**Seven-inch long-range video-piloted quadcopter**

**Who needs it, and why**
- A regional civil-protection service flies radio relays and small instruments to places that crews can't reach quickly.
- It wants an open, repairable four-rotor electric aircraft, flown by live video.
- It buys by public tender. Spare motors and boards are tendered separately, so they must fit common mounting patterns.

**Volume**
- 500 aircraft a year.

**Targets**
- Payload 1.5 kg rated, 2 kg at most.
- Full thrust at least twice the weight with 2 kg aboard.
- At least 15 minutes' hover without payload on a 3,300 mAh pack.
- No more than 700 g without battery, propellers and payload.
- Fits a 320 x 320 mm case compartment without propellers, battery and video antenna.
- Camera can be set in the field from level to at least 40 degrees up.
- A crew can change a broken rotor arm in the field without opening the electronics.
- After a forced landing, the aircraft can be found by its reported position and by sound.

**Must fit**
- Propellers up to 190.5 mm in diameter, with a 5 mm hub bore.
- Six-cell lithium packs: 22.2 V nominal, 25.2 V full, up to 0.5 kg, with an XT60 plug (60 A lasting).
- The crew's 16 mm straps, which hold pack and payload.
- Motors with four M3 holes on a 19 mm circle, and boards on a 30.5 x 30.5 mm M3 pattern.
- A 19 mm wide camera with M2 side threads.
- 915 MHz control, 5.8 GHz analogue video, and a video antenna with an SMA thread.

**Environment**
- Outdoors in dry weather, 0 to 40 °C.
- Rough ground, hard landings and handling with gloves.

## Design

**What the brief asks of the structure**

- The aircraft may weigh 0.6 kg, the pack 0.5 kg and the payload 2 kg: 3.1 kg, or 30.4 N, which is 7.6 N a rotor. At 1.5 kg it is 6.4 N.
- I size the arms for 26 N a rotor, the estimated full thrust of a 7.5 x 3.7 propeller at 22,000 rpm.
- Four rotors then lift 104 N. With 2 kg aboard that is 104 / 3.1 = 33.5 m/s², so pack and payload press on their seat with 2.5 x 33.5 = 84 N.

**Design decisions**

1. **Rotors set wider than they are long.** The motors stand 160 mm from the centre, on rays 50 degrees from the long axis. That puts them 245 apart across and 206 along. Discs of 190.5 clear each other by 15 and the 43.5 wide body by 5.6. A square of the same 320 diagonal has its motors 226 apart, and its discs would cut 4 into the body, because the blades turn at top-plate height. A square that kept the 5.6 gap would need a 347 diagonal and arms 13 longer.

2. **Payload on top.** A load slung below needs legs, which add weight, and it covers the arm screws. On top, pack and payload share one rubber pad, and the aircraft stands on twelve screw heads 1.65 high. The price is a higher centre of mass.

3. **Four loose arms between two plates.** A one-piece cross is lighter by its joints, but one broken arm would mean stripping the aircraft. Each arm is gripped between a 2.5 bottom plate and a 2 deck by two M3 screws, 31.5 and 51 from the centre. Its forked root slides over a finger of a centre key with 0.1 play a side, which holds its heading. The screws come from below into press nuts on the deck's upper face, so their pull seats the nuts.

4. **Arms sized by stiffness.** They are carbon-epoxy plate, 11.5 wide and 6 thick.
   - At the end of the deck's lobe the stress is 26 x 97 / (11.5 x 6² / 6) = 37 MPa, against 600 MPa.
   - Beyond the lobe the arm bends 26 x 97³ / (3 x 55,000 x 207) = 0.7 mm. A 4 mm arm would bend 2.3.
   - Aluminium at the same size would add about 60 g of the 100 g I have in hand.

5. **Direct-drive motors.** I buy 2810 outrunners of 1350 rpm/V.
   - Speed: 1350 x 22.2 = 30,000 rpm unloaded, against 22,000 needed at full thrust.
   - Torque: 7.1 mN m/A gives 0.2 N m at 28 A lasting and 0.35 at 50 A peak. Torque follows thrust, so hovering with 2 kg takes 0.35 x 7.6 / 26 = 0.10 N m.
   - Each rotor runs on two 5 x 11 x 5 bearings inside the motor.
   - The foot screws are M3 x 10 and end flush with the 4 mm foot. The coils start 0.9 above it, so a 12 mm screw would reach them.

6. **An open bay 25 high.** Eight standoffs hold the top plate over the deck. The speed controller and flight controller ride on silicone grommets, on four M3 x 32 screws whose tips stay 3.5 below the top plate. A closed shell would keep out dirt, but also the propellers' wash that cools the boards.

7. **A battery lead that can be pulled.** Crews unplug by tugging the wires. A printed saddle holds the supply capacitor, and a cable tie fixes both leads to its roof, their centres 19.4 above the deck. A 30 N pull gives 30 x 19.4 / 10 / 2 = 29 N in each of its two M2 screws, and the solder pads are spared if the tie keeps the leads from slipping, which a pull must show.

8. **Camera tilt by two screws.** The M2 side screws are both pivot and clamp. A printed cradle fills the 7.2 between camera and side plate on each side, and its rear bar stops the camera at 0 and 45 degrees. Fixed wedges would need a part for each angle.

9. **Antennas at the tail.** One print holds the positioning module and the SMA socket. The module leans back 15 degrees, so it faces straight up when the aircraft flies 15 degrees nose-down. The video antenna points back and 35 degrees up. The control dipole lies across the deck, below the propellers.

**How each family is made**

- Deck, top plate, bottom plate, key, arms, camera plates and centre web: routed from carbon-epoxy plate with diamond-coated cutters, warp along the piece. No tooling is needed at 500 a year. Slots get 1.6 dog-bone corners so that square tabs seat.
- Tail mount, cradle and saddle: PA12, powder printed, since they have pockets and undercuts.
- Wire covers: sawn from polycarbonate profile.
- Battery pad: cut from textured rubber sheet.
- Boards: etched FR4 with surface-mounted parts.
- Bought: motors, radios, camera, positioning module, buzzer, plugs, plug ties, standoffs, nuts and screws.

**Wiring**

- Two 12 AWG leads run from the XT60 plug through the tail notch to the speed controller.
- Three 18 AWG leads serve each motor through an MR30 plug (30 A, 50 A peak). On the arm they lie under a cover.
- The radios' three sockets on the flight controller are plugged from above, so they are free once the top plate is off.

**Assembly**

1. Press the nuts into the deck. Fit standoffs, video transmitter and the saddle with its capacitor.
2. Add key, arms and bottom plate from below. Drive the eight arm screws and four stack screws.
3. Bolt on the motors, lay their leads, stick on the covers and close a plug tie round each arm.
4. Fit the speed controller, tie down the battery leads, then fit the flight controller.
5. Stand in the camera set and centre web. Fit receiver, buzzer and dipole.
6. Press the loaded tail mount over the rear standoffs and plug in the video pigtail.
7. Screw down the top plate, then stick on the pad.

**Field service**

- Arm: release its plug tie, unplug its motor, take out its two screws, slacken the other six arm screws and draw the arm outward. Move the motor and the tie to the new arm and stick on a new wire cover.
- Boards: eight screws free the top plate.

**Check against the brief**

- Payload 1.5 kg, 2 kg at most: met on strength. The top plate sees 84 x 68 / 8 / 29 = 25 MPa, or twice that with the load at mid-span, against 600.
- Thrust twice the weight: 104 / 30.4 = 3.4 by estimate, for the second or two that the current limit allows; to be tested. Held to the plug's 60 A, thrust is only about 2.6 / 3.1 x (60 / 28)^(2/3) = 1.4 times the weight, so a longer climb misses the target. Twice the weight takes 28 x (6.2 / 2.6)^1.5 = 103 A: will the buyer accept short bursts, or packs with a larger plug? The larger plug would let each motor give 0.35 x 2 x 7.6 / 26 = 0.20 N m, all that it is estimated to bear lastingly, so motors and leads must be tested for heat at that load.
- Hover of 15 minutes: to be tested. I estimate 28 A with the rated load. Current goes with weight to the power 1.5, so 7.7 A empty, or about 20 minutes on 80% of the pack. With 1.5 kg the same pack lasts only about 6 minutes.
- 700 g: about 600 g estimated (motors 280, arms 80, plates and fasteners 130, the rest 110); to be weighed.
- 320 x 320: met, at about 279 wide and 276 long with the battery plug trailing.
- Camera to 40 degrees: to be tested. The stops are at 0 and 45, but near 41 degrees the camera's lower rear corner passes the deck by only 0.1, which the screws' play in their 2.2 holes can take up. The lens barrel clears the top plate by 0.25. The deck's nose notch must be deepened to free that corner. Each camera type needs a trial fit.
- Arm change: to be tested. The electronics stay closed, but the four stack screws go on clamping the plates beside the root, so an arm thicker than the key would bind. Thickness limits for both must be set.
- Finding: to be tested. The battery leads cross above the positioning module, and the position is reported only while the pack stays connected; would the last one received be enough for the buyer? A buzzer fed by the pack alone would fall silent with it, so I buy one with a cell of its own, which sounds when the pack is torn off. It also sounds at each unplugging, until its button is pressed.
- Propellers: to be tested. The discs clear the frame and the hub bore fits, but joined motor plugs left loose would hang near the blade tips, which reach in to 160 - 95 = 65 from the centre. There each arm carries a releasable cable tie, 2.5 wide, that holds the outer end of its pair down. It must be closed before flight. Its hold needs a trial, and so does its small latch in gloved hands.
- Straps: to be tested. If a single strap slipped, 2.5 kg could fall, and without its pack the aircraft falls too, so the top plate has two necks. The second is 18 long and lies 60 behind the centre, above the front of the video transmitter, since at the nose the centre web bars the strap's way. A strap there has about 2 of room over the positioning module's wires and more than 3 over the battery leads. It must be tried with the crew's straps and packs: a thicker strap would press on the wires, and a centred pack fills the strap's whole width only if it is 2 x 68 = 136 long.
- Pack, motor and board patterns, camera mounting, radios and antenna thread: met, with an XT60 plug, M3 on a 19 circle and on 30.5 x 30.5, M2 screws in a 19 gap, 915 MHz, 5.8 GHz and SMA. Only the video transmitter's 30.5 pattern misses, as it takes M2: its deck holes, spacers, screws and nuts must go to M3, and the transmitter bought must have M3 holes.
- 0 to 40 °C: to be tested. I expect the speed controller to run 65 K above the air at 28 A on all channels: 105 °C at 40, to be compared with its parts' limits.
- Rough ground, hard landings and gloves: to be tested. The landing load on the arms must first be worked out, from a drop height that the buyer has to name.
- 500 a year: met without moulds, at about 10 aircraft a week with 11 routed and 3 printed pieces each; only the wire cover's profile may need a die of its own.

**Trade-offs and open risks**

- Full throttle draws about 190 A through a 60 A plug. The flight controller allows it for a second or two, then holds the total to 60 A; the plug's heating in that burst must be measured. There is no fuse, so a short could set the pack alight; but one in the lead would hang in the length that crews tug, and if it blew in flight the aircraft would fall. I mean to supply a current-limiting plug with each aircraft instead, not in the model yet, through which the pack is first joined after assembly or repair. A short in flight or in a crash remains a fire risk, open until the buyer has ruled on a fuse.
- The arm's first bending mode is estimated at 90 Hz, and the empty aircraft hovers at about 118 turns a second. Vibration needs a flight test, and the arm a new section if it shakes.
- The antenna lug is sized for 21 N at the tip of a 100 mm antenna. I estimate 40 MPa, against 42 to 48 for PA12, too close for an estimate, so the 6 mm lug must be thickened and it needs a proof load.
- Blades enter the picture from about 41 degrees off the camera's axis.
- The boards are open to rain; the brief asks only for dry weather.
- The straps bend round both rims of the top plate, so both are chamfered by 0.4. The edges are still carbon, and straps must be checked for wear there; if they fray, the rims need edge guards.

design.py (build123d, millimetres) builds the pieces and their assembly, and ends with product, the parts list, where each made piece names the folder of its shop programs. Its other words: bodies: what moves as one, the first standing still; joins: how the copies of a body hold; joints: a tree, each at 0 in the pose drawn; holds_by: the pair that keeps a setting, or hand, or load; stops: copies that meet at the end of a range; cables: drawn only; order: each copy with the way it comes from, and how far; show: about six seconds of the product at work; in_place: wound, tied or threaded where it sits; carries: the load of its use; yearly: how many are made in a year; spec: the ratings, loads, sizes and flows of such a product; drives: what moves each axis; tools: tool points with their payload; balances: it walks, flies, swims or balances. Part 1 of 2:

FILE: design.py
"""Seven-inch long-range FPV quadcopter: propellers, battery and video antenna off, motor plugs undone.

x points to the nose, y to the left, z up; the origin lies on the floor midway between the motors.
"""
import math

from build123d import *


# ---------------------------------------------------------------- frame
# Every plate is routed from this stock, with the warp along its x. At full thrust an arm's tip rises 0.9, at 36 MPa; its first mode is 90 Hz.
PLATE_STOCK = "carbon-epoxy plate, 3K twill faces, 0/90 plies, 55 GPa and 600 MPa or more in bending"
LAMINATE = "phenolic laminate"
NYLON = "PA12"
MOTOR_RADIUS, ARM_ANGLE = 160, 50
ARM_HEADINGS = (ARM_ANGLE, -ARM_ANGLE, 180 + ARM_ANGLE, 180 - ARM_ANGLE)  # front left, front right, rear right, rear left
BOTTOM_T, ARM_T, DECK_T, TOP_T, BAY_H = 2.5, 6, 2, 2, 25  # thicknesses and deck spacing
BUTTON_D, BUTTON_H = 5.7, 1.65  # ISO 7380 M3 head; the aircraft stands on twelve of them
Z_BOTTOM = BUTTON_H
Z_ARM = Z_BOTTOM + BOTTOM_T
Z_DECK = Z_ARM + ARM_T
Z_BAY = Z_DECK + DECK_T
Z_TOP = Z_BAY + BAY_H
EDGE_BREAK = 0.4
M3_HOLE, M2_HOLE = 3.2, 2.2

BODY_HALF, NOSE_X, TAIL_X = 21.75, 114.7, -106
NOSE_FORK = [(NOSE_X, BODY_HALF, 2), (NOSE_X, 13.8, 2), (100.2, 9.4, 2.5)]  # corners are x, y, radius
TAIL_FORK = [(-85.5, 5.5, 2), (TAIL_X, 12.2, 2), (TAIL_X, BODY_HALF, 2)]
SHOULDER = [(10.4, BODY_HALF, 2), (13.6, 25, 1.5), (31.7, 25, 1.5), (35, BODY_HALF, 2)]
REAR_SHOULDERS = [(-78.8, BODY_HALF, 2), (-75.6, 25, 1.5), (-72.2, 25, 1.5), (-69, BODY_HALF, 2),  # between them, the neck for the second strap
                  (-51, BODY_HALF, 2), (-47.8, 25, 1.5), (-13.6, 25, 1.5), (-10.4, BODY_HALF, 2)]
TAIL_POST_X, TAIL_POST_Y = -99.5, 15
POSTS = [(x, side * y) for x, y in ((TAIL_POST_X, TAIL_POST_Y), (-34, 16.5), (34, 16.5), (110.5, 18)) for side in (1, -1)]
POST_D = 6
WINDOW_IN, WINDOW_OUT, WINDOW_R = 7, 15, 2.2
WINDOWS = [(14, 24.3, 28.3, 18), (35, 53.5, 49.5, 39), (63.5, 73.5, 69.5, 59.5)]  # x of the two inner, then the two outer corners
SIDE_T, SIDE_Y = 2, 17.7
TAB_XS, TAB_L, TAB_PLAY = (85.8, 101.8), 7.8, 0.15
WEB_T, WEB_Y, WEB_TAB_XS, WEB_TAB_L = 2.5, -2.8, (46.8, 68), 7.3  # the upright plate in the front bay
WEB_X, WEB_L, WEB_WINDOW = sum(WEB_TAB_XS) / 2, 34, (22, 13, 4)  # its length and window
RELIEF_D, RELIEF_IN = 1.6, (0.75, 0.25)  # dog-bone corners: drill, and its centre inside the corner

ROOT_HALF, ROOT_START, FLARE_START, FLARE_END, ARM_HALF = 9.5, 17, 50, 63, 5.75
ARM_BOLTS = (31.5, 51)  # from the centre
FORK_HALF, FORK_END, FORK_R, KEY_PLAY = 5.2, 26, 3.5, 0.1  # the root's fork on the centre key
MOTOR_PAD = [(-14, ARM_HALF, 4), (-7.5, 12.5, 2), (-3.5, 12.5, 2), (0, 10.8, 3), (3.5, 12.5, 2), (8.5, 12.5, 3), (20, 3, 3)]  # outer half
MOTOR_PCD, SHAFT_RELIEF = 19, 8  # motor foot: 4 x M3 on a 19 circle
LOBE_TIP_HALF = 5.3
DECK_TAIL_X, BOTTOM_HALF_L, WAIST_R = -112, 25, 4
STACK_PITCH, STACK_SCREW_L, CENTRE_HOLE = 30.5, 32, 12  # standard 30.5 x 30.5 M3 board pattern
PRESS_NUT_D, PRESS_NUT_H, PRESS_NUT_HOLE, PRESS_NUT_SHANK, PRESS_NUT_KNURL = 5.6, 1.5, 4.2, 1.5, 4.7  # broaching nut KF2-M3
DECK_WINDOW = (22, 6, 2)  # length, width, radius: air for the transmitter

PAD_X, PAD_L, PAD_W, PAD_T, PAD_POINT = 0.5, 81, 20.2, 2, 8.2
CHEVRON_X, CHEVRON_STEPS, CHEVRON_HALF, CHEVRON_DEEP = 6.2, (6.4, 20.1), 6, 7
CHEVRON_LEAN, PAD_R = 4.6, 1.2
GRIP_PITCH, GRIP_GROOVE, GRIP_DEEP = 1.5, 0.4, 0.3

COVER_FROM, COVER_L, COVER_W, COVER_H, COVER_WALL = 84.5, 50, 9, 3.4, 1
SLEEVE_FROM, SLEEVE_L = 136, 11
PLUG_TIE_AT = 68.5  # from the centre, just outside the deck's lobe

# ---------------------------------------------------------------- bought motor 2810, z from the arm's top face
FOOT_D, FOOT_H, FOOT_CHAMFER = 31, 4, 1.2
FOOT_SPOKE, FOOT_WINDOW, FOOT_WINDOW_R, LEAD_GAP = 6, (8, 14), 1.3, 8.4
BEARING_BORE, BEARING_D, BEARING_W = 5, 11, 5  # 685 ZZ
BEARING_ZS, BEARING_STOP_D = (2.6, 10.6), 9.8
TUBE_TOP, TUBE_STEP_D = BEARING_ZS[1] + BEARING_W, 14.4
STATOR_D, STATOR_H, STATOR_Z, STATOR_BORE, YOKE_D = 28, 10, 6.3, 13, 16
TEETH, TOOTH_W, SHOE_AT, SHOE_W = 12, 2.2, 13.05, 5.8
COIL_FROM, COIL_TURNS, COIL_PITCH, COIL_H, COIL_WIDTHS = 8.2, 6, 0.8, 12.8, (4, 5.6)
LEAD_OUT = 12  # radius at which the three leads leave the winding
POLES, AIR_GAP, MAGNET_W, MAGNET_H, MAGNET_Z = 14, 0.25, 5.2, 11, 5.8
BELL_D, RING_BORE, RING_Z, RING_TOP = 33, 31.2, 4.8, 18
SKIRT_Z, SKIRT_BORE, SPOKE_Z, BELL_TOP, BELL_CHAMFER = 15.8, 28.6, 19, 21, 0.6
HUB_D, HUB_Z, HUB_TOP, HUB_BORE = 9, 17.6, 22.4, 5.5
FORKS, FORK_AT, FORK_OPEN, SPOKE_W, STEM_W = 5, 7, 46, 1.1, 2
VENT_IN, VENT_OUT, VENT_R, LEDGE_OUT, LEDGE_DEEP = 4.7, 14.1, 0.65, 15.2, 0.8
LEAD_IN, RING_LEAD, NOTCH_W = 0.3, 0.2, MAGNET_W + 0.1
ROTOR_TURNS = (13, 50, 51, 29.5)
SHIM_T, O_RING_CORD, O_RING_SET, COLLAR_D = 0.2, 1, 0.8, 7
COLLAR_Z = TUBE_TOP + SHIM_T + O_RING_SET
STUD_D, SHAFT_TOP, SHAFT_HOLE, SHAFT_TAPPED, THREAD_Z = 5, 38.4, 2.5, 8, 24.5  # propeller seat: M5 for a 5 mm hub bore
PROP_NUT_Z, PROP_NUT_H, WASHER_T = 32.8, 6, 0.5

BOARD_T, BOARD_HOLE, BOARD_R = 1.6, 4, 4
NUT_H, GROMMET_D, GROMMET_LOW, GROMMET_HIGH = 2.4, 6, 1.7, 3  # grommets as squeezed, by 15 per cent
ESC_BACK, ESC_FRONT, ESC_HALF, FC_HALF = -25, 21, 22.5, 20
Z_ESC = Z_BAY + NUT_H + GROMMET_LOW
Z_FC = Z_ESC + BOARD_T + 2 * GROMMET_HIGH
PHASE_PITCH, PHASE_Y, PHASE_HOLE, BATTERY_PAD, BATTERY_HOLE = 3.9, 20.5, 1.8, (-22, 5), 3
SH_INSET, SH_REACH, SH_AXIS, SH_STEP = 3.4, 4.6, 1.5, 7.9  # JST SH: from the edge, to the wires, their height, socket to socket
SH_UPRIGHT, SH_MATED, SH_OFFSET, SH_BEND = (2.9, 4.25), 6.3, 0.45, 3.5  # top-entry JST SH: depth and height, height when plugged, offset on its pads, wires' bend
FC_SOCKET_X, ESC_SOCKET_X = FC_HALF - SH_INSET, ESC_FRONT - SH_INSET
FILTER_PADS = (18.2, 8, 2)  # x, y, pitch
CAP_D, CAP_L, CAP_X, CAP_PITCH = 12.5, 20, -26, 5  # its vent has 3.5 of room, and 2 on the longest can
CAP_PAD, CAP_HOLE = (-18.4, 1.6), 1.2  # for the capacitor's soft leads, which let the board float on its grommets
SADDLE_L, SADDLE_HALF, SADDLE_BORE, SADDLE_WALL, SADDLE_FOOT, SADDLE_LIP = 12, 7.7, CAP_D + 0.3, 0.8, 3, 1
SADDLE_X, Z_CAP = CAP_X - CAP_L + SADDLE_L / 2, Z_BAY + SADDLE_WALL + SADDLE_BORE / 2
EAR_X, EAR_Y, EAR_W = CAP_X - CAP_L / 2, 10.3, 5.4  # two M2 screws hold the saddle; 30 N on the battery leads pulls each with 30 N
STRAP_W, STRAP_T, STRAP_PLAY, STRAP_HEAD = 2.5, 1, 0.3, (4.5, 3.6, 4.5)  # a cable tie runs through a tunnel in the saddle's roof
BED_T, TROUGH_Y, TROUGH_DEEP = 1.5, 3, 0.7  # the bed over that tunnel, with a trough for each battery lead
VTX_X, VTX_SIZE, VTX_LIFT, VTX_SINK = -68, 37, 3, (23, 23.4, 6)
Z_VTX, VTX_SOCKET, MMCX_Z = Z_BAY + VTX_LIFT, (VTX_SIZE / 2 - 3, 4.8), BOARD_T + 2
VTX_SIDE_SOCKET = (11, 4, 3)
RECEIVER_X, RECEIVER = -97, (12, 19.5, 4)
BUZZER_AT, BUZZER = (53.5, -17), (20, 14, 9)  # with its own cell
FILTER_AT, FILTER_D, FILTER_L = (62.5, 12.4), 8, 16

CAMERA_X, CAMERA_Z, MOST_TILT = 97, Z_BAY + 12.8, 45  # tilt axis
CAMERA_W, CAMERA_BACK, CAMERA_FRONT, LENS_D, LENS_FRONT = 19, -9, 3, 14, 10.6  # 19 mm micro camera, M2 brass inserts in its sides
CHEEK_T = SIDE_Y - SIDE_T / 2 - CAMERA_W / 2
CHEEK_HALF, PEG_D, PEG_AT, PEG_HOLE = 4.5, 2.7, -6, 3
STOP_BAR = (3, -9, CAMERA_BACK * math.tan(math.radians(MOST_TILT / 2)))  # thickness, bottom and top, from the tilt axis
CAMERA_LEADS = 6.5
SIDE_BACK, SIDE_WINDOW = 76, (84.5, 4, 13)

SOCKET_WALL, POST_PLAY, MOUNT_H = 1.7, 0.4, BAY_H  # the tail mount's sleeves, between deck and top plate
CRUSH_RIBS, CRUSH_D, CRUSH, CRUSH_LEAD = 3, 1.2, 0.2, 2  # ribs in each sleeve, pressed on the standoff by 0.2 across
TRAY_FRONT, TRAY_TILT, TRAY_L, TRAY_W, TRAY_H = (-11.7, 20.4), 15, 26, 26.5, 6.2
GPS_SIZE, GPS_T, PATCH, PATCH_T, GPS_PLAY, LIP_T, LIP_W, BARB = 22, 4, 18, 3, 0.2, 1, 1.6, 0.6
SNAP_ROOT, SNAP_L, SNAP_T, SNAP_H, SNAP_GAP, BARB_L = -2.5, 12.5, 1.1, 2.4, 0.8, 2.5  # a spring arm in each side of the tray
ROOF_HALF, ROOF_T, RIB_T, RIB_H, RIB_FOOT, RIB_END, RIB_STEP = 8, 2, 2.5, 19, -12, -23, 1.5
HEEL_DEEP, HEEL_BACK = 14.5, 7.5  # tray and ribs run down and back round the lug, which bears 21 N at the tip of a 100 antenna
GPS_R = 1  # the module's corners, which the pocket follows
KNURL_PITCH, KNURL_GROOVE, KNURL_DEEP = 1.3, 0.4, 0.2  # diamonds on the bridge
HARNESS_Y, HARNESS_GAP = 4.5, 6.8  # a gap, open below, in which the module's harness is laid
SMA_D, SMA_FLATS, SMA_FERRULE, SMA_PLAY = 6.35, 8, 5, 0.3  # SMA bulkhead socket for the video antenna
SMA_RISE, SMA_DROP, LUG_T, LUG_SEAT, LUG_HALF, LUG_END = 35, 7, 6, 3, (11, 4.5), 13.5  # its lug behind the tray aims it up and back
MMCX_D, MMCX_L, MMCX_NOSE = 3.6, 8, (2.4, 2.5)  # MMCX plug on the socket's pigtail; its nose's diameter and length
DIPOLE_X, DIPOLE_HALF, DIPOLE_SWEEP, WHIP_D, TIP_D, TIP_L, DIPOLE_HUB = -107.5, 73, 5, 2, 3.6, 12, (5, 21, 4.6)
TIP_FLARE = (4.3, 6)  # diameter and length

# Undone plugs, which hang on their leads, at the back of the cap: x, y, z, heading, rise, roll
PLUG_POSES = [(22.3, 30.8, 25.5, -3, -27, -40), (34, -37, 17.2, -47, 0, 0), (-31.7, -32.8, 20, 173, 8, -45), (-26.1, 40.8, 23.6, 110, 18, 0)]
SOCKET_POSES = [(52.7, 60.4, 26, 254, 132, 0), (39.7, -57.4, 20.5, 126, 32, 0), (-51.4, -61, 26.3, 80, 128, 0), (-45.4, 59, 16.2, -49, 24, 0)]
BATTERY_PLUG_POSE = (-129.3, 2.6, 41.3, 176, 10, -46)
MR30_W, MR30_T, MR30_PITCH, MR30_CAP, MR30_CUP = 11.7, 5.4, 3.5, 6, 1.5  # MR30 three-pole connector
XT60_W, XT60_T, XT60_PITCH, XT60_CAP, XT60_L, XT60_COLLAR = 15.8, 8.2, 7.2, 11.5, 15, 1.2  # XT60 two-pole connector
XT60_TONGUE = (4.5, 0.8)  # radius and thickness of the cap's two tongues
PHASE_WIRE, BATTERY_WIRE, CAP_WIRE, SIGNAL_WIRE, COAX = 2.2, 4.3, 1.6, 0.8, 1.8  # 18, 12, 20 and 30 AWG in silicone; RG178

Z_TUNNEL = Z_CAP + SADDLE_BORE / 2 + SADDLE_WALL
Z_BED, BED_HALF = Z_TUNNEL + STRAP_T + STRAP_PLAY, TROUGH_Y + BATTERY_WIRE / 2
Z_TIED = Z_BED + BED_T + BATTERY_WIRE / 2  # the battery leads, side by side on the saddle

UP = (Align.CENTER, Align.CENTER, Align.MIN)
FLIP = Rot(180, 0, 0)


# ---------------------------------------------------------------- sketches
def outline(corners):
    """A face through corners (x, y, radius)."""
    with BuildSketch() as face:
        Polygon(*[c[:2] for c in corners], align=None)
        for radius in sorted({c[2] for c in corners} - {0}):
            spots = [c[:2] for c in corners if c[2] == radius]
            fillet([v for v in face.vertices() if any(math.dist((v.X, v.Y), s) < 1e-4 for s in spots)], radius)
    return face.sketch


def both_sides(half):
    """The corners of one side, then their mirror image in the x axis."""
    return half + [(x, -y, r) for x, y, r in reversed(half) if y]


def polar(radius, angle):
    return radius * math.cos(math.radians(angle)), radius * math.sin(math.radians(angle))


def square(pitch, x=0):
    return [(x + a * pitch / 2, b * pitch / 2) for a, b in ((1, 1), (1, -1), (-1, -1), (-1, 1))]


def reliefs(length, width):
    """Centres of the four dog-bone holes of a slot."""
    return [(a * (length / 2 - RELIEF_IN[0]), b * (width / 2 - RELIEF_IN[1])) for a in (1, -1) for b in (1, -1)]


def dog_bone(length, width):
    with BuildSketch() as slot:
        Rectangle(length - 2 * RELIEF_IN[0], width)
        Rectangle(length, width - 2 * RELIEF_IN[1])
        with Locations(*reliefs(length, width)):
            Circle(RELIEF_D / 2)
    return slot.sketch


def lobed(corners):
    """A plate with a lobe over each arm root, blended into its sides."""
    lobe = outline(both_sides([(0, ROOT_HALF, 0), (FLARE_START, ROOT_HALF, 4), (FLARE_END, LOBE_TIP_HALF, 1)]))
    body = outline(corners)
    with BuildSketch() as plate:
        add(body)
        for heading in ARM_HEADINGS:
            add(lobe, rotation=heading)
        crotches = [v for v in plate.vertices() if abs(v.X) < FLARE_START * 0.7 and abs(v.Y) < BODY_HALF + 1e-3]
        fillet(crotches, WAIST_R)
    return plate.sketch


def top_rim(part):
    """The outer edges of a plate's upper face."""
    return part.faces().sort_by(Axis.Z)[-1].outer_wire().edges()


def turned(points):
    """Half a section (radius, z), to be revolved about z."""
    with BuildSketch(Plane.XZ) as half:
        Polygon(*points, align=None)
    return half.sketch


ARM_NUTS = [polar(r, heading) for heading in ARM_HEADINGS for r in ARM_BOLTS]
STACK_HOLES, VTX_HOLES = square(STACK_PITCH), square(STACK_PITCH, VTX_X)
SADDLE_HOLES = [(EAR_X, side * EAR_Y) for side in (1, -1)]
FOOT_HOLES = [polar(MOTOR_PCD / 2, 45 + 90 * k) for k in range(4)]
SLOTS = [((x, y), (length + 2 * TAB_PLAY, thick + 2 * TAB_PLAY))  # place and size, alike in deck and top plate
         for xs, ys, length, thick in ((TAB_XS, (SIDE_Y, -SIDE_Y), TAB_L, SIDE_T), (WEB_TAB_XS, (WEB_Y,), WEB_TAB_L, WEB_T)) for x in xs for y in ys]
SIDE_RELIEFS = [(x + way * (TAB_L / 2 + RELIEF_IN[0]) - CAMERA_X, z + up * RELIEF_IN[1] - CAMERA_Z)
                for x, way in ((TAB_XS[0], -1), (TAB_XS[0], 1), (TAB_XS[1], -1)) for z, up in ((Z_BAY, -1), (Z_TOP, 1))]


# ---------------------------------------------------------------- routed plates
def make_top_plate():
    edge = TAIL_FORK + REAR_SHOULDERS + SHOULDER + NOSE_FORK
    with BuildPart() as plate:
        extrude(outline(both_sides(edge)), TOP_T)
        chamfer(top_rim(plate), EDGE_BREAK)
        chamfer(plate.faces().sort_by(Axis.Z)[0].outer_wire().edges(), EDGE_BREAK)  # the straps bend round both rims
        with BuildSketch():
            for xs in WINDOWS:
                for a, b in square(2):
                    add(outline([(a * x, b * y, WINDOW_R) for x, y in zip(xs, (WINDOW_IN, WINDOW_IN, WINDOW_OUT, WINDOW_OUT))]))
            for at, size in SLOTS:
                with Locations(at):
                    add(dog_bone(*size))
            with Locations(*POSTS):
                Circle(M3_HOLE / 2)
        extrude(amount=TOP_T, mode=Mode.SUBTRACT)
    return plate.part


def make_deck():
    with BuildPart() as deck:
        extrude(lobed(both_sides([(DECK_TAIL_X, 13, 3), (TAIL_X, BODY_HALF, 3)] + NOSE_FORK)), DECK_T)
        chamfer(top_rim(deck), EDGE_BREAK)
        with BuildSketch():
            Circle(CENTRE_HOLE / 2)
            with Locations((VTX_X, 0)):
                RectangleRounded(*DECK_WINDOW)
            for at, size in SLOTS:
                with Locations(at):
                    add(dog_bone(*size))
            with Locations(*POSTS, *STACK_HOLES):
                Circle(M3_HOLE / 2)
            with Locations(*ARM_NUTS):
                Circle(PRESS_NUT_HOLE / 2)
            with Locations(*VTX_HOLES, *SADDLE_HOLES):
                Circle(M2_HOLE / 2)
        extrude(amount=DECK_T, mode=Mode.SUBTRACT)
    return deck.part


def make_bottom_plate():
    with BuildPart() as plate:
        extrude(lobed(both_sides([(-BOTTOM_HALF_L, BODY_HALF, 0), (BOTTOM_HALF_L, BODY_HALF, 0)])), BOTTOM_T)
        with BuildSketch():
            Circle(CENTRE_HOLE / 2)
            with Locations(*ARM_NUTS, *STACK_HOLES):
                Circle(M3_HOLE / 2)
        extrude(amount=BOTTOM_T, mode=Mode.SUBTRACT)
    return plate.part


def make_arm():
    """Along +x, with the aircraft's centre as its origin."""
    root = [(FORK_END, FORK_HALF, FORK_R), (ROOT_START, FORK_HALF, 2), (ROOT_START, ROOT_HALF, 2), (FLARE_START, ROOT_HALF, 4), (FLARE_END, ARM_HALF, 8)]
    with BuildPart() as arm:
        extrude(outline(both_sides(root + [(MOTOR_RADIUS + x, y, r) for x, y, r in MOTOR_PAD])), ARM_T)
        chamfer(top_rim(arm), EDGE_BREAK)
        with BuildSketch():
            with Locations(*[(x, 0) for x in ARM_BOLTS], *[(MOTOR_RADIUS + x, y) for x, y in FOOT_HOLES]):
                Circle(M3_HOLE / 2)
            with Locations((MOTOR_RADIUS, 0)):
                Circle(SHAFT_RELIEF / 2)
        extrude(amount=ARM_T, mode=Mode.SUBTRACT)
    return arm.part


def make_centre_key():
    stop, half, tip = ROOT_START - KEY_PLAY, FORK_HALF - KEY_PLAY, FORK_END - KEY_PLAY
    finger = [(stop, -ROOT_HALF, 1), (stop, -half, 1.8), (tip, -half, FORK_R), (tip, half, FORK_R), (stop, half, 1.8), (stop, ROOT_HALF, 1)]
    corners = [(*polar(math.hypot(x, y), heading + math.degrees(math.atan2(y, x))), r) for heading in sorted(ARM_HEADINGS) for x, y, r in finger]
    with BuildPart() as key:
        extrude(outline(corners), ARM_T)
        with BuildSketch():
            Circle(CENTRE_HOLE / 2)
            with Locations(*STACK_HOLES):
                Circle(M3_HOLE / 2)
        extrude(amount=ARM_T, mode=Mode.SUBTRACT)
    return key.part


def camera_plate_edge():
    (a, b), (c, d) = [(x - TAB_L / 2 - CAMERA_X, x + TAB_L / 2 - CAMERA_X) for x in TAB_XS]
    back = SIDE_BACK - CAMERA_X
    edge = lambda y, tip: [(back, y, 1), (a, y, 0), (a, tip, 0), (b, tip, 0), (b, y, 0), (c, y, 0), (c, tip, 0), (d, tip, 0)]
    upper, lower = edge(Z_TOP - CAMERA_Z, Z_TOP + TOP_T - CAMERA_Z), edge(Z_BAY - CAMERA_Z, Z_BAY - TOP_T - CAMERA_Z)
    return outline(lower + upper[::-1] + [(back + 3, 0, 8)])


def make_camera_plate():
    """Flat, with the tilt axis as its origin; its y stands upright in the aircraft."""
    with BuildPart() as plate:
        with BuildSketch():
            add(camera_plate_edge())
            with Locations(*SIDE_RELIEFS):
                Circle(RELIEF_D / 2, mode=Mode.SUBTRACT)
            with Locations((SIDE_WINDOW[0] - CAMERA_X, 0)):
                RectangleRounded(*SIDE_WINDOW[1:], 1.8, mode=Mode.SUBTRACT)
            with Locations((PEG_AT, 0)):
                Circle(PEG_HOLE / 2, mode=Mode.SUBTRACT)
            Circle(M2_HOLE / 2, mode=Mode.SUBTRACT)
        extrude(amount=SIDE_T)
    return plate.part


WEB_TAB_SIDES = [x + way * WEB_TAB_L / 2 - WEB_X for x in WEB_TAB_XS for way in (-1, 1)]


def centre_web_edge():
    (a, b, c, d), shoulder, tip = WEB_TAB_SIDES, BAY_H / 2, BAY_H / 2 + TOP_T
    return outline(both_sides([(-WEB_L / 2, shoulder, 0.5), (a, shoulder, 0), (a, tip, 0), (b, tip, 0), (b, shoulder, 0),
                               (c, shoulder, 0), (c, tip, 0), (d, tip, 0), (d, shoulder, 0), (WEB_L / 2, shoulder, 0.5)]))


def make_centre_web():
    """Flat, with its middle as its origin; its y stands upright in the aircraft."""
    with BuildPart() as web:
        with BuildSketch():
            add(centre_web_edge())
            with Locations(*[(x + way * RELIEF_IN[0], up * (BAY_H / 2 + RELIEF_IN[1])) for x, way in zip(WEB_TAB_SIDES, (-1, 1, -1, 1)) for up in (1, -1)]):
                Circle(RELIEF_D / 2, mode=Mode.SUBTRACT)
            RectangleRounded(*WEB_WINDOW, mode=Mode.SUBTRACT)
        extrude(amount=WEB_T)
    return web.part


# ---------------------------------------------------------------- pad, covers, prints
def pad_face():
    chevron = [(0, 0, PAD_R), (-CHEVRON_LEAN, CHEVRON_HALF, PAD_R), (CHEVRON_DEEP - CHEVRON_LEAN, CHEVRON_HALF, PAD_R), (CHEVRON_DEEP + 0.5, 0, 2)]
    end = PAD_L / 2
    with BuildSketch() as face:
        add(outline(both_sides([(-end, 0, 2), (PAD_POINT - end, PAD_W / 2, 2), (end - PAD_POINT, PAD_W / 2, 2), (end, 0, 2)])))
        for way in (1, -1):
            for step in CHEVRON_STEPS:
                add(outline(both_sides([(CHEVRON_X + way * (step + x), y, r) for x, y, r in chevron])), mode=Mode.SUBTRACT)
    return face.sketch


GRIP_ROWS = [(k + 0.5) * GRIP_PITCH for k in range(-20, 20)]  # the grooves' distances from the pad's middle


def make_battery_pad():
    with BuildPart() as pad:
        extrude(pad_face(), PAD_T)
        for slant in (45, -45):  # two sets of grooves leave diamond studs
            with Locations(*[Rot(0, 0, slant) * Pos(0, y, PAD_T) for y in GRIP_ROWS]):
                Box(PAD_L, GRIP_GROOVE, 2 * GRIP_DEEP, mode=Mode.SUBTRACT)
    return pad.part


def cover_section():
    half, inner, roof = COVER_W / 2, COVER_W / 2 - COVER_WALL, COVER_H - COVER_WALL
    return outline([(-half, 0, 0), (-inner, 0, 0), (-inner, roof, 0.6), (inner, roof, 0.6), (inner, 0, 0), (half, 0, 0), (half, COVER_H, 1.6), (-half, COVER_H, 1.6)])


def make_wire_cover():
    with BuildPart() as cover:
        with BuildSketch(Plane.YZ):
            add(cover_section())
        extrude(amount=COVER_L)
    return cover.part


def make_camera_cradle():
    """Two cheeks on the tilt axis, pegged into the side plates, and a bar on which the camera's back stops, level and at full tilt."""
    back = CAMERA_BACK - STOP_BAR[0]
    with BuildPart() as cradle:
        with BuildSketch(Plane.XZ.offset(CAMERA_W / 2)):
            add(outline([(CHEEK_HALF, -CHEEK_HALF, 3), (CHEEK_HALF, CHEEK_HALF, 3), (PEG_AT - 2, CHEEK_HALF, 3), (back, STOP_BAR[2], 2), (back, STOP_BAR[1], 0), (PEG_AT, STOP_BAR[1], 3)]))
            Circle(M2_HOLE / 2 + 0.1, mode=Mode.SUBTRACT)
        extrude(amount=CHEEK_T)
        with BuildSketch(Plane.XZ.offset(CAMERA_W / 2 + CHEEK_T)):
            with Locations((PEG_AT, 0)):
                Circle(PEG_D / 2)
        extrude(amount=SIDE_T - 0.2)
        chamfer(cradle.faces().sort_by(Axis.Y)[0].edges(), 0.4)
        mirror(about=Plane.XZ)
        with Locations((back, 0, STOP_BAR[1])):
            Box(STOP_BAR[0], CAMERA_W, STOP_BAR[2] - STOP_BAR[1], align=(Align.MIN, Align.CENTER, Align.MIN))
    return cradle.part


TRAY = Pos(TRAY_FRONT[0], 0, TRAY_FRONT[1]) * Rot(0, -TRAY_TILT, 0)  # the tray's upper front edge, in the tail mount
LUG = TRAY * Pos(-TRAY_L, 0, 0) * Rot(0, TRAY_TILT + SMA_RISE - 90, 0)  # the lug's outer face, from the tray's upper rear edge; z is the antenna's way


def make_tail_mount():
    """Its origin lies on the deck, between the two rear standoffs."""
    pocket, middle, sleeve = GPS_SIZE + 2 * GPS_PLAY, -TRAY_L / 2, (POST_D + POST_PLAY) / 2
    in_tray = lambda x, z: ((TRAY * Pos(x, 0, z)).position.X, (TRAY * Pos(x, 0, z)).position.Z)
    bridge = outline(both_sides([(TRAY_FRONT[0], ROOF_HALF, 0), (-4, ROOF_HALF, 3), (-2, TAIL_POST_Y, 0), (0.7, TAIL_POST_Y, 0)]))
    heel = (TRAY * Pos(-HEEL_BACK, 0, -HEEL_DEEP)).position - TRAY.position
    with BuildPart() as mount:
        with BuildSketch(Plane(TRAY)):  # tray for the positioning module, swept back into the heel that carries the lug
            add(outline(both_sides([(-TRAY_L, TRAY_W / 2, 3), (0, TRAY_W / 2, 0)])))
        extrude(amount=heel.length, dir=heel.normalized())
        with Locations(TRAY):  # its front wall
            Box(TRAY_L / 2, TRAY_W, TRAY_H, align=(Align.MAX, Align.CENTER, Align.MAX))
        with BuildSketch(Plane(LUG)):  # lug for the antenna socket
            add(outline(both_sides([(-LUG_END, LUG_HALF[1], 3), (-3, LUG_HALF[0], 3), (0, LUG_HALF[0], 0)])))
        extrude(amount=-LUG_T)
        for y in (TRAY_W / 2, RIB_T - TRAY_W / 2):  # ribs from the sleeves to the heel
            with BuildSketch(Plane.XZ.offset(-y)):
                Polygon((0, 0), (0, RIB_H), in_tray(0, -RIB_STEP), in_tray(RIB_END, -RIB_STEP), in_tray(RIB_END, -HEEL_DEEP), (RIB_FOOT, 0), align=None)
            extrude(amount=RIB_T)
        with BuildSketch(Plane.XY.offset(TRAY_FRONT[1])):  # bridge under the battery leads
            add(bridge)
        extrude(amount=-ROOF_T)
        with BuildSketch(Plane.XY.offset(TRAY_FRONT[1])):  # two sets of grooves leave diamonds
            with Locations(*[Pos(TRAY_FRONT[0] / 2, 0) * Rot(0, 0, slant) * Pos(0, k * KNURL_PITCH) for slant in (45, -45) for k in range(-9, 10)]):
                Rectangle(2 * TRAY_W, KNURL_GROOVE)
            add(bridge, mode=Mode.INTERSECT)
        extrude(amount=-KNURL_DEEP, mode=Mode.SUBTRACT)
        with Locations((0, TAIL_POST_Y), (0, -TAIL_POST_Y)):
            Cylinder(sleeve + SOCKET_WALL, MOUNT_H, align=UP)
            Cylinder(sleeve, MOUNT_H, align=UP, mode=Mode.SUBTRACT)
            with PolarLocations((POST_D - CRUSH + CRUSH_D) / 2, CRUSH_RIBS):
                Cylinder(CRUSH_D / 2, MOUNT_H, align=UP)
            Cone(sleeve + 0.4, (POST_D - CRUSH) / 2 - 0.1, CRUSH_LEAD, align=UP, mode=Mode.SUBTRACT)
        with BuildSketch(Plane(TRAY).offset(-LIP_T)):  # the module goes in from below, up to the lips
            with Locations((middle, 0)):
                RectangleRounded(pocket, pocket, GPS_R + GPS_PLAY)
        extrude(amount=-MOUNT_H, mode=Mode.SUBTRACT)
        with BuildSketch(Plane(TRAY)):
            with Locations((middle, 0)):
                Rectangle(pocket - 2 * LIP_W, pocket - 2 * LIP_W)
            with Locations(*square(pocket - 5, middle)):
                RectangleRounded(5, 5, 2)
        extrude(amount=-LIP_T, mode=Mode.SUBTRACT)
        seat = -LIP_T - GPS_T - GPS_PLAY
        with Locations(TRAY * Pos(SNAP_ROOT - (SNAP_L + SNAP_GAP) / 2, 0, seat)):
            Box(SNAP_L + SNAP_GAP, TRAY_W + 1, SNAP_H + 2 * SNAP_GAP, mode=Mode.SUBTRACT)
        for side in (1, -1):  # spring arms, whose barbs have a lead-in and catch under the module's sides
            with Locations(TRAY * Pos(SNAP_ROOT - SNAP_L / 2, side * (pocket + SNAP_T) / 2, seat)):
                Box(SNAP_L, SNAP_T, SNAP_H)
            with BuildSketch(Plane(TRAY * Plane.YZ.offset(SNAP_ROOT - SNAP_L).location)):
                Polygon((side * pocket / 2, seat), (side * (GPS_SIZE / 2 - BARB), seat), (side * pocket / 2, seat - SNAP_H / 2), align=None)
            extrude(amount=BARB_L)
        with Locations(TRAY * Pos(-1, HARNESS_Y, -ROOF_T - TRAY_H)):
            Box(4, HARNESS_GAP, TRAY_H, align=UP, mode=Mode.SUBTRACT)
        with BuildSketch(Plane(LUG * Pos(-SMA_DROP, 0, 0))):
            Circle((SMA_D + SMA_PLAY) / 2)
        extrude(amount=-LUG_SEAT, mode=Mode.SUBTRACT)
        with BuildSketch(Plane(LUG * Pos(-SMA_DROP, 0, -LUG_SEAT))):  # the socket's hexagon can't turn in this pocket
            RegularPolygon((SMA_FLATS + SMA_PLAY) / 2, 6, major_radius=False, rotation=30)
        extrude(amount=-HEEL_DEEP - LUG_SEAT, mode=Mode.SUBTRACT)
        with BuildSketch(Plane.XZ):  # slots for the dipole, which the deck closes
            with Locations((DIPOLE_X - TAIL_POST_X, 0)):
                SlotCenterToCenter(DIPOLE_HUB[2], WHIP_D + 0.4, rotation=90)
        extrude(amount=TRAY_W / 2, both=True, mode=Mode.SUBTRACT)
    return mount.part


def strap_loop(out):
    """The cable tie's way, that far out from its inner face: under the saddle's bed and over the battery leads."""
    half = [(BED_HALF + out, Z_BED - out, 0.8 + out), (BED_HALF + out, Z_TIED + BATTERY_WIRE / 2 + out, BATTERY_WIRE / 2 + out)]
    return outline(half + [(-y, z, r) for y, z, r in reversed(half)])


def make_capacitor_saddle():
    """A sleeve round the capacitor, on a foot that is screwed to the deck; its roof takes the pull of the battery leads. z is the aircraft's."""
    bung, ear, back = CAP_X - SADDLE_X, EAR_X - SADDLE_X, -SADDLE_L / 2
    flank = [(SADDLE_HALF, Z_BAY, 0), (SADDLE_HALF, Z_CAP + SADDLE_BORE / 4, 3), (BED_HALF, Z_TUNNEL, 0), (BED_HALF, Z_BED + BED_T + TROUGH_DEEP, 0)]
    with BuildPart() as saddle:
        with BuildSketch(Plane.YZ):  # sleeve and bed
            add(outline(flank + [(-y, z, r) for y, z, r in reversed(flank)]))
            with Locations((TROUGH_Y, Z_TIED), (-TROUGH_Y, Z_TIED)):
                Circle(BATTERY_WIRE / 2, mode=Mode.SUBTRACT)
        extrude(amount=SADDLE_L / 2, both=True)
        with BuildSketch(Plane.XY.offset(Z_BAY)):  # foot and ears
            add(outline(both_sides([(back, SADDLE_HALF, 0), (bung + SADDLE_LIP, SADDLE_HALF, 1)])))
            with Locations((ear, 0)):
                SlotCenterToCenter(2 * EAR_Y, EAR_W, rotation=90)
            with Locations((ear, EAR_Y), (ear, -EAR_Y)):
                Circle(M2_HOLE / 2, mode=Mode.SUBTRACT)
        extrude(amount=SADDLE_FOOT)
        with BuildSketch(Plane.YZ.offset(back)):  # the can goes in from behind, up to a lip at its bung
            with Locations((0, Z_CAP)):
                Circle(SADDLE_BORE / 2)
        extrude(amount=CAP_L, mode=Mode.SUBTRACT)
        with BuildSketch(Plane.YZ):  # tunnel for the tie
            with Locations((0, Z_TUNNEL)):
                Rectangle(2 * SADDLE_HALF, Z_TIED - Z_TUNNEL, align=(Align.CENTER, Align.MIN))
            add(strap_loop(0), mode=Mode.SUBTRACT)
        extrude(amount=(STRAP_W + STRAP_PLAY) / 2, both=True, mode=Mode.SUBTRACT)
    return saddle.part


def make_speed_controller():
    with BuildPart() as board:
        with BuildSketch():
            with Locations(((ESC_BACK + ESC_FRONT) / 2, 0)):
                RectangleRounded(ESC_FRONT - ESC_BACK, 2 * ESC_HALF, BOARD_R)
            with Locations(*STACK_HOLES):
                Circle(BOARD_HOLE / 2, mode=Mode.SUBTRACT)
            with GridLocations(PHASE_PITCH, 2 * PHASE_Y, 6, 2):
                Circle(PHASE_HOLE / 2, mode=Mode.SUBTRACT)
            for (x, y), d in ((BATTERY_PAD, BATTERY_HOLE), (CAP_PAD, CAP_HOLE)):
                with Locations((x, y), (x, -y)):
                    Circle(d / 2, mode=Mode.SUBTRACT)
        extrude(amount=BOARD_T)
    return board.part


def make_flight_controller():
    with BuildPart() as board:
        with BuildSketch():
            RectangleRounded(2 * FC_HALF, 2 * FC_HALF, BOARD_R)
            with Locations(*STACK_HOLES):
                Circle(BOARD_HOLE / 2, mode=Mode.SUBTRACT)
        extrude(amount=BOARD_T)
    return board.part


def foot_windows():
    """Four air windows between the foot's spokes."""
    with BuildSketch() as windows:
        Circle(FOOT_WINDOW[1])
        Circle(FOOT_WINDOW[0], mode=Mode.SUBTRACT)
        for slant in (45, -45):
            Rectangle(FOOT_D, FOOT_SPOKE, rotation=slant, mode=Mode.SUBTRACT)
        fillet(windows.vertices(), FOOT_WINDOW_R)
    return windows.sketch


def make_motor_base():
    seat, stop, tube, lead = BEARING_D / 2, BEARING_STOP_D / 2, STATOR_BORE / 2, LEAD_IN
    low, high = BEARING_ZS[0] + BEARING_W, BEARING_ZS[1]
    with BuildPart() as base:
        revolve(turned([(seat + lead, 0), (FOOT_D / 2 - FOOT_CHAMFER, 0), (FOOT_D / 2, FOOT_CHAMFER), (FOOT_D / 2, FOOT_H), (TUBE_STEP_D / 2, FOOT_H),
                        (TUBE_STEP_D / 2, STATOR_Z), (tube, STATOR_Z), (tube, TUBE_TOP - lead), (tube - lead, TUBE_TOP), (seat + lead, TUBE_TOP),
                        (seat, TUBE_TOP - lead), (seat, high), (stop, high), (stop, low), (seat, low), (seat, lead)]), Axis.Z)
        with BuildSketch():
            add(foot_windows())
            with Locations((-FOOT_WINDOW[1], 0)):  # the leads leave toward the arm
                Rectangle(5, LEAD_GAP)
            with Locations(*FOOT_HOLES):
                Circle(3 / 2)
        extrude(amount=FOOT_H, mode=Mode.SUBTRACT)
    return base.part


def make_stator_stack():
    with BuildPart() as stack:
        with BuildSketch(Plane.XY.offset(STATOR_Z)):
            Circle(YOKE_D / 2)
            with PolarLocations(STATOR_D / 4, TEETH):
                Rectangle(STATOR_D / 2, TOOTH_W)
            with PolarLocations(SHOE_AT + 1, TEETH):
                Rectangle(2, SHOE_W)
            Circle(STATOR_D / 2, mode=Mode.INTERSECT)
            Circle(STATOR_BORE / 2, mode=Mode.SUBTRACT)
        extrude(amount=STATOR_H)
    return stack.part


def make_winding():
    middle = STATOR_Z + STATOR_H / 2
    low = middle - COIL_H / 2
    with BuildPart() as coil:
        for k in range(2 * COIL_TURNS + 1):  # each turn is a ridge
            width = COIL_WIDTHS[0] + (COIL_WIDTHS[1] - COIL_WIDTHS[0]) * k / (2 * COIL_TURNS)
            dip = 0 if k % 2 else 0.6
            with BuildSketch(Plane.YZ.offset(COIL_FROM + k * COIL_PITCH / 2)):
                with Locations((0, middle)):
                    RectangleRounded(width - dip, COIL_H - dip, 1.6 - dip / 2)
        loft(ruled=True)
        with Locations((0, 0, middle)):
            Box(STATOR_D, TOOTH_W, STATOR_H, mode=Mode.SUBTRACT)
    with BuildPart() as winding:
        with PolarLocations(0, TEETH):
            add(coil.part)
        with BuildSketch(Plane.XY.offset(low + 0.7)):  # wires that cross from coil to coil
            Circle(COIL_FROM + 0.2)
            Circle(COIL_FROM - 0.6, mode=Mode.SUBTRACT)
        extrude(amount=0.7)
        with Locations((1.5 - LEAD_OUT, 0, 0.2)):  # the three soldered ends
            Box(3, 3 * PHASE_WIRE, low - 1, align=UP)
            Box(1.2, 0.6, low + 0.4, align=UP)
    return winding.part


def bell_vents(radius):
    """One narrow and one wide opening between the forked spokes, out to that radius."""
    with BuildSketch() as fork:
        Rectangle(FORK_AT, STEM_W, align=(Align.MIN, Align.CENTER))
        for side in (1, -1):
            with Locations(Pos(FORK_AT - 0.3, 0) * Rot(0, 0, side * FORK_OPEN)):
                Rectangle(BELL_D / 2, SPOKE_W, align=(Align.MIN, Align.CENTER))
    with BuildSketch() as narrow:
        between = 180 / FORKS
        with BuildLine():
            Polyline((0, 0), polar(BELL_D, -between), polar(BELL_D, between), close=True)
        make_face()
        Circle(radius, mode=Mode.INTERSECT)
        Rectangle(2 * VENT_IN, BELL_D, mode=Mode.SUBTRACT)
        for side in (1, -1):
            add(fork.sketch, rotation=side * between, mode=Mode.SUBTRACT)
    with BuildSketch() as wide:
        apex = FORK_AT - 0.3 + SPOKE_W / 2 / math.sin(math.radians(FORK_OPEN))
        with Locations((apex, 0)):
            Polygon((0, 0), polar(BELL_D, -FORK_OPEN), polar(BELL_D, FORK_OPEN), align=None)
        Circle(radius, mode=Mode.INTERSECT)
        fillet(wide.vertices(), VENT_R)
    with BuildSketch() as slim:
        add(narrow.faces().sort_by(SortBy.AREA)[-1])
        fillet(slim.vertices(), VENT_R)
    with BuildSketch() as pair:
        add(wide.sketch)
        add(slim.sketch, rotation=between)
    return pair.sketch


def make_bell():
    rim, skirt, hub, bore, lead = BELL_D / 2, RING_BORE / 2, HUB_D / 2, HUB_BORE / 2, LEAD_IN
    with BuildPart() as bell:
        revolve(turned([(bore, HUB_Z + lead), (bore + lead, HUB_Z), (hub, HUB_Z), (hub, SPOKE_Z), (SKIRT_BORE / 2, SPOKE_Z), (SKIRT_BORE / 2, SKIRT_Z),
                        (skirt - lead, SKIRT_Z), (skirt, SKIRT_Z + lead), (skirt, RING_TOP), (rim, RING_TOP), (rim, BELL_TOP - BELL_CHAMFER), (rim - BELL_CHAMFER, BELL_TOP),
                        (hub, BELL_TOP), (hub, HUB_TOP - lead), (hub - lead, HUB_TOP), (bore, HUB_TOP)]), Axis.Z)
        for radius, floor in ((VENT_OUT, SPOKE_Z), (LEDGE_OUT, BELL_TOP - LEDGE_DEEP)):
            vents = bell_vents(radius)
            with BuildSketch(Plane.XY.offset(floor)):
                with PolarLocations(0, FORKS):
                    add(vents)
            extrude(amount=BELL_TOP - floor, mode=Mode.SUBTRACT)
        with BuildSketch(Plane.XY.offset(SKIRT_Z)):  # notches that space the magnets and take their torque
            with PolarLocations(RING_BORE / 2 - 1, POLES):
                Rectangle(4, NOTCH_W)
        extrude(amount=MAGNET_Z + MAGNET_H - SKIRT_Z, mode=Mode.SUBTRACT)
    return bell.part


def make_flux_ring():
    inner, outer, lead = RING_BORE / 2, BELL_D / 2, RING_LEAD
    with BuildPart() as ring:
        revolve(turned([(inner, RING_Z), (outer, RING_Z), (outer, RING_TOP), (inner + lead, RING_TOP), (inner, RING_TOP - lead)]), Axis.Z)
    return ring.part


def make_magnet():
    with BuildPart() as magnet:
        with BuildSketch(Plane.XY.offset(MAGNET_Z)):
            Circle(RING_BORE / 2)
            Circle(STATOR_D / 2 + AIR_GAP, mode=Mode.SUBTRACT)
            Rectangle(BELL_D, MAGNET_W, align=(Align.MIN, Align.CENTER), mode=Mode.INTERSECT)
        extrude(amount=MAGNET_H)
    return magnet.part


def make_motor_shaft():
    journal, collar, seat, foot, lead = BEARING_BORE / 2, COLLAR_D / 2, HUB_BORE / 2, BEARING_ZS[0], LEAD_IN
    with BuildPart() as shaft:
        revolve(turned([(3 / 2, foot), (journal - lead, foot), (journal, foot + lead), (journal, COLLAR_Z), (collar, COLLAR_Z), (collar, HUB_Z),
                        (seat, HUB_Z), (seat, HUB_TOP - 0.6), (STUD_D / 2, HUB_TOP - 0.1), (STUD_D / 2, SHAFT_TOP - 0.5), (STUD_D / 2 - 0.5, SHAFT_TOP),
                        (SHAFT_HOLE / 2, SHAFT_TOP), (SHAFT_HOLE / 2, foot + SHAFT_TAPPED), (3 / 2, foot + SHAFT_TAPPED)]), Axis.Z)
    return shaft.part


# ---------------------------------------------------------------- standard parts
def make_ring(bore, outside, height):
    """Washers, shims, spacers, standoffs and bearing rings."""
    with BuildPart() as ring:
        Cylinder(outside / 2, height, align=UP)
        Cylinder(bore / 2, height, align=UP, mode=Mode.SUBTRACT)
    return ring.part


def make_button_screw(length):
    with BuildPart() as screw:
        with BuildSketch(Plane.XZ):
            with BuildLine():
                Polyline((BUTTON_D / 2, 0.25), (BUTTON_D / 2, 0), (1.5, 0), (1.5, 0.35 - length), (1.15, -length), (0, -length), (0, BUTTON_H), (1.3, BUTTON_H))
                RadiusArc((1.3, BUTTON_H), (BUTTON_D / 2, 0.25), 3)
            make_face()
        revolve(axis=Axis.Z)
        with BuildSketch(Plane.XY.offset(BUTTON_H)):
            RegularPolygon(1, 6, major_radius=False)
        extrude(amount=-1.1, mode=Mode.SUBTRACT)
    return screw.part


def make_m2_screw(length):
    with BuildPart() as screw:
        revolve(turned([(0, -length), (0.75, -length), (1, 0.25 - length), (1, 0), (1.9, 0), (1.9, 1.8), (1.7, 2), (0, 2)]), Axis.Z)
        with BuildSketch(Plane.XY.offset(2)):
            RegularPolygon(0.75, 6, major_radius=False)
        extrude(amount=-1.1, mode=Mode.SUBTRACT)
    return screw.part


def make_nut(thread, flats, height):
    with BuildPart() as nut:
        with BuildSketch():
            RegularPolygon(flats / 2, 6, major_radius=False)
            Circle(thread / 2, mode=Mode.SUBTRACT)
        extrude(amount=height)
    return nut.part


def make_lock_nut(thread, flats, height, overall):
    with BuildPart() as nut:
        add(make_nut(thread, flats, height))
        revolve(turned([(thread / 2, height), (0.47 * flats, height), (0.4 * flats, overall), (thread / 2, overall)]), Axis.Z)
    return nut.part

def make_press_nut():
    with BuildPart() as nut:
        revolve(turned([(1.5, -PRESS_NUT_SHANK), (PRESS_NUT_HOLE / 2 - 0.1, -PRESS_NUT_SHANK), (PRESS_NUT_HOLE / 2, 0.3 - PRESS_NUT_SHANK), (PRESS_NUT_HOLE / 2, 0),
                        (PRESS_NUT_D / 2, 0), (PRESS_NUT_D / 2, PRESS_NUT_H - 0.2), (PRESS_NUT_D / 2 - 0.2, PRESS_NUT_H), (1.5, PRESS_NUT_H)]), Axis.Z)
        with BuildSketch():  # the knurl cuts its own way into the laminate
            Polygon(*[polar((PRESS_NUT_HOLE - 0.1, PRESS_NUT_KNURL)[k % 2] / 2, 10 * k) for k in range(36)], align=None)
            Circle(1.5, mode=Mode.SUBTRACT)
        extrude(amount=0.5 - PRESS_NUT_SHANK)
    return nut.part


def make_propeller_nut():
    with BuildPart() as nut:
        with BuildSketch():
            RegularPolygon(4, 6, major_radius=False)
        extrude(amount=PROP_NUT_H - 1.6)
        revolve(turned([(0, 0), (5.35, 0), (5.35, 0.8), (3.9, 1.6), (3.9, PROP_NUT_H - 0.5), (3.5, PROP_NUT_H),
                        (3, PROP_NUT_H), (3, PROP_NUT_H - 0.2), (3.3, PROP_NUT_H - 0.2), (3.3, PROP_NUT_H - 1.4), (0, PROP_NUT_H - 1.4)]), Axis.Z)
        Cylinder(STUD_D / 2, PROP_NUT_H, align=UP, mode=Mode.SUBTRACT)
    return nut.part


def make_o_ring():
    with BuildPart() as ring:
        Torus((BEARING_BORE + O_RING_CORD) / 2, O_RING_CORD / 2)
    return ring.part


def make_grommet():
    outer, waist, board = GROMMET_D / 2, BOARD_HOLE / 2, GROMMET_LOW + BOARD_T
    top = board + GROMMET_HIGH
    with BuildPart() as grommet:
        revolve(turned([(1.5, 0), (outer - 0.5, 0), (outer, 0.5), (outer, GROMMET_LOW), (waist, GROMMET_LOW), (waist, board), (outer, board),
                        (outer, top - 0.5), (outer - 0.5, top), (1.5, top)]), Axis.Z)
    return grommet.part


def make_cable_tie():
    """As drawn tight, with its tail cut off; z is the aircraft's."""
    with BuildPart() as tie:
        with BuildSketch(Plane.YZ):
            add(strap_loop(STRAP_T))
            add(strap_loop(0), mode=Mode.SUBTRACT)
        extrude(amount=STRAP_W / 2, both=True)
        with Locations((0, -BED_HALF, Z_TIED)):  # the head
            Box(*STRAP_HEAD, align=(Align.CENTER, Align.MAX, Align.CENTER))
    return tie.part


def make_lead_sleeve():
    with BuildPart() as sleeve:
        with BuildSketch(Plane.YZ):
            with Locations((0, PHASE_WIRE / 2 + 0.4)):
                SlotOverall(3 * PHASE_WIRE + 1, PHASE_WIRE + 0.8)
                SlotOverall(3 * PHASE_WIRE + 0.2, PHASE_WIRE + 0.1, mode=Mode.SUBTRACT)
        extrude(amount=SLEEVE_L)
    return sleeve.part


def make_plug_tie():
    """As closed on the bare arm, without its tail; it is released to take in the joined motor plugs."""
    with BuildPart() as tie:
        with BuildSketch(Plane.YZ):
            with Locations((0, ARM_T / 2)):
                RectangleRounded(2 * (ARM_HALF + STRAP_T), ARM_T + 2 * STRAP_T, STRAP_T)
                Rectangle(2 * ARM_HALF, ARM_T, mode=Mode.SUBTRACT)
        extrude(amount=STRAP_W / 2, both=True)
        with Locations((0, -ARM_HALF, ARM_T / 2)):  # the head
            Box(*STRAP_HEAD, align=(Align.CENTER, Align.MAX, Align.CENTER))
    return tie.part


# ---------------------------------------------------------------- connectors, along +x from the back of the cap
MR30_POLES = [(k * MR30_PITCH, 0) for k in (-1, 0, 1)]
XT60_POLES = [(k * XT60_PITCH / 2, 0) for k in (-1, 1)]


def cap_tongue():
    radius = XT60_TONGUE[0]
    with BuildSketch() as tongue:
        with Locations((XT60_CAP + XT60_COLLAR - radius, 0)):
            Circle(radius)
        with Locations((XT60_CAP, 0)):
            Rectangle(radius, XT60_W, align=(Align.MIN, Align.CENTER), mode=Mode.INTERSECT)
    return tongue.sketch


def make_plug_cap(width, thick, length, poles, hole, sweep_back=0.7):
    with BuildPart() as cap:
        for x, less in ((0, 0.8), (length, 0)):
            with BuildSketch(Plane.YZ.offset(x)):
                RectangleRounded(width - less, thick - less / 2, thick / 3)
        loft()
        with BuildSketch(Plane.YZ):
            with Locations(*poles):
                Circle(hole / 2)
        extrude(amount=length, mode=Mode.SUBTRACT)
        for side in (1, -1):  # grip grooves
            with BuildSketch(Plane.XY.offset(side * (thick / 2 - 0.4))):
                with Locations(*[(length * k / 5, 0) for k in (1.5, 2.5, 3.5)]):
                    Polygon((sweep_back, 0), (0, width / 4), (-0.4, width / 4), (sweep_back - 0.4, 0), (-0.4, -width / 4), (0, -width / 4), align=None)
            extrude(amount=side, mode=Mode.SUBTRACT)
    return cap.part


def make_battery_plug_cap():
    with BuildPart() as cap:
        add(make_plug_cap(XT60_W, XT60_T, XT60_CAP, XT60_POLES, BATTERY_WIRE + 0.2, 0))
        for side in (1, -1):  # a round tongue in each side of the plug's collar
            with BuildSketch(Plane.XY.offset(side * XT60_T / 2)):
                add(cap_tongue())
            extrude(amount=-side * XT60_TONGUE[1])
    return cap.part


def make_motor_plug():
    with BuildPart() as plug:
        for x, less, length in ((0, 0, 1), (1, 1.2, 0.6), (1.6, 0.5, 7.6)):
            with BuildSketch(Plane.YZ.offset(MR30_CAP + x)):
                RectangleRounded(MR30_W - less, MR30_T - less, 1.9)
            extrude(amount=length)
        with BuildSketch(Plane.YZ.offset(MR30_CAP + 2.7)):
            SlotOverall(2 * MR30_PITCH + 3.3, 3.5)
        extrude(amount=7, mode=Mode.SUBTRACT)
        with BuildSketch(Plane.YZ):
            with Locations(*MR30_POLES):
                Circle(1)
        extrude(amount=15, mode=Mode.SUBTRACT)
    return plug.part


def make_motor_socket():
    with BuildPart() as socket:
        for x, less, length in ((0, 0, 1.1), (1.1, 0.8, 1.1)):
            with BuildSketch(Plane.YZ.offset(MR30_CAP + x)):
                RectangleRounded(MR30_W - less, MR30_T - less, 1.9)
            extrude(amount=length)
        with BuildSketch(Plane.YZ.offset(MR30_CAP + 2.2)):
            with Locations((MR30_PITCH / 2, 0)):  # two poles share a barrel, which keys the pair
                SlotCenterToCenter(MR30_PITCH, 3.2)
            with Locations(MR30_POLES[0]):
                Circle(1.6)
            Rectangle(2 * MR30_PITCH, 1.6)
        extrude(amount=6.3)
        with BuildSketch(Plane.YZ):
            with Locations(*MR30_POLES):
                Circle(1.15)
        extrude(amount=15, mode=Mode.SUBTRACT)
    return socket.part


def make_contact(d, length, bore=0):
    with BuildPart() as contact:
        with BuildSketch(Plane.YZ.offset(MR30_CUP)):
            Circle(d / 2)
        extrude(amount=length)
        if bore:
            with BuildSketch(Plane.YZ.offset(MR30_CUP + length)):
                Circle(bore / 2)
            extrude(amount=-length / 2, mode=Mode.SUBTRACT)
    return contact.part


def make_battery_plug():
    keyed = lambda w, t: outline(both_sides([(-w / 2, t / 2, 0.6), (w / 2 - 2.4, t / 2, 0.6), (w / 2, t / 2 - 2.4, 0.6)]))
    with BuildPart() as plug:
        with BuildSketch(Plane.YZ.offset(XT60_CAP)):
            add(keyed(XT60_W, XT60_T))
        extrude(amount=XT60_L)
        with BuildSketch(Plane.YZ.offset(XT60_CAP)):  # collar against the cap
            RectangleRounded(XT60_W + 0.8, XT60_T + 0.8, 1)
        extrude(amount=XT60_COLLAR)
        for side in (1, -1):  # notches for the cap's tongues
            with BuildSketch(Plane.XY.offset(side * (XT60_T / 2 - XT60_TONGUE[1]))):
                add(cap_tongue())
            extrude(amount=side * XT60_T, mode=Mode.SUBTRACT)
        with BuildSketch(Plane.YZ.offset(XT60_CAP + XT60_L)):
            add(keyed(XT60_W - 1.8, XT60_T - 1.8))
        extrude(amount=-8, mode=Mode.SUBTRACT)
        with BuildSketch(Plane.YZ):
            with Locations(*XT60_POLES):
                Circle(1.75)
        extrude(amount=XT60_CAP + XT60_L, mode=Mode.SUBTRACT)
        with Locations((XT60_CAP + 3.2, 0, XT60_T / 2), (XT60_CAP + 3.2, 0, -XT60_T / 2)):  # grip recesses
            Box(3.2, 9, 0.8, mode=Mode.SUBTRACT)
    return plug.part


def make_harness_connector(ways):
    """A side-entry JST SH socket on z = 0, with its plug in; the wires leave toward +x."""
    with BuildPart() as connector:
        with Locations((0.45, 0)):
            Box(4.25, ways + 2, 2.95, align=UP)
        with Locations((SH_REACH - 1.5, 0, SH_AXIS)):
            Box(3, ways + 0.8, 2.4)
        with Locations((SH_REACH - 0.4, 0, SH_AXIS)):
            Box(0.8, ways + 2, 2.4)
    return connector.part


def make_upright_connector(ways):
    """A top-entry JST SH socket on z = 0, with its plug in; the wires leave toward +z."""
    depth, height = SH_UPRIGHT
    with BuildPart() as connector:
        with Locations((SH_OFFSET, 0)):
            Box(depth, ways + 2, height, align=UP)
            Box(2.4, ways + 0.8, SH_MATED, align=UP)
        with Locations((SH_OFFSET, 0, SH_MATED - 0.4)):
            Box(2.4, ways + 2, 0.8)
    return connector.part


# ---------------------------------------------------------------- bought units
def make_capacitor(d, length):
    """The can lies along -x from its bung."""
    with BuildPart() as can:
        with BuildSketch(Plane.YZ):
            Circle(d / 2)
        extrude(amount=-length)
        fillet(can.edges().filter_by(GeomType.CIRCLE), 0.7)
    return can.part


def make_camera():
    """Its origin lies on the tilt axis."""
    with BuildPart() as camera:
        with BuildSketch(Plane.YZ.offset(CAMERA_BACK)):
            RectangleRounded(CAMERA_W, CAMERA_W, 2)
        extrude(amount=CAMERA_FRONT - CAMERA_BACK)
        chamfer(camera.faces().filter_by(Axis.X).edges(), 0.6)
        for d, x in ((12, CAMERA_FRONT), (LENS_D, CAMERA_FRONT + 1)):
            with BuildSketch(Plane.YZ.offset(x)):
                Circle(d / 2)
            extrude(amount=LENS_FRONT - x)
        chamfer(camera.faces().sort_by(Axis.X)[-1].edges(), 0.7)
        with BuildSketch(Plane.YZ.offset(LENS_FRONT)):
            Circle(5)
        extrude(amount=-1.5, mode=Mode.SUBTRACT)
        for side in (1, -1):
            with BuildSketch(Plane.XZ.offset(side * CAMERA_W / 2)):
                Circle(1)
            extrude(amount=-side * 4, mode=Mode.SUBTRACT)
    return camera.part


def make_camera_lens():
    with BuildPart() as lens:
        with BuildSketch():
            with BuildLine():
                Polyline((LENS_FRONT, 0), (LENS_FRONT - 1.5, 0), (LENS_FRONT - 1.5, 5), (LENS_FRONT - 1, 5))
                RadiusArc((LENS_FRONT - 1, 5), (LENS_FRONT, 0), 13)
            make_face()
        revolve(axis=Axis.X)
    return lens.part
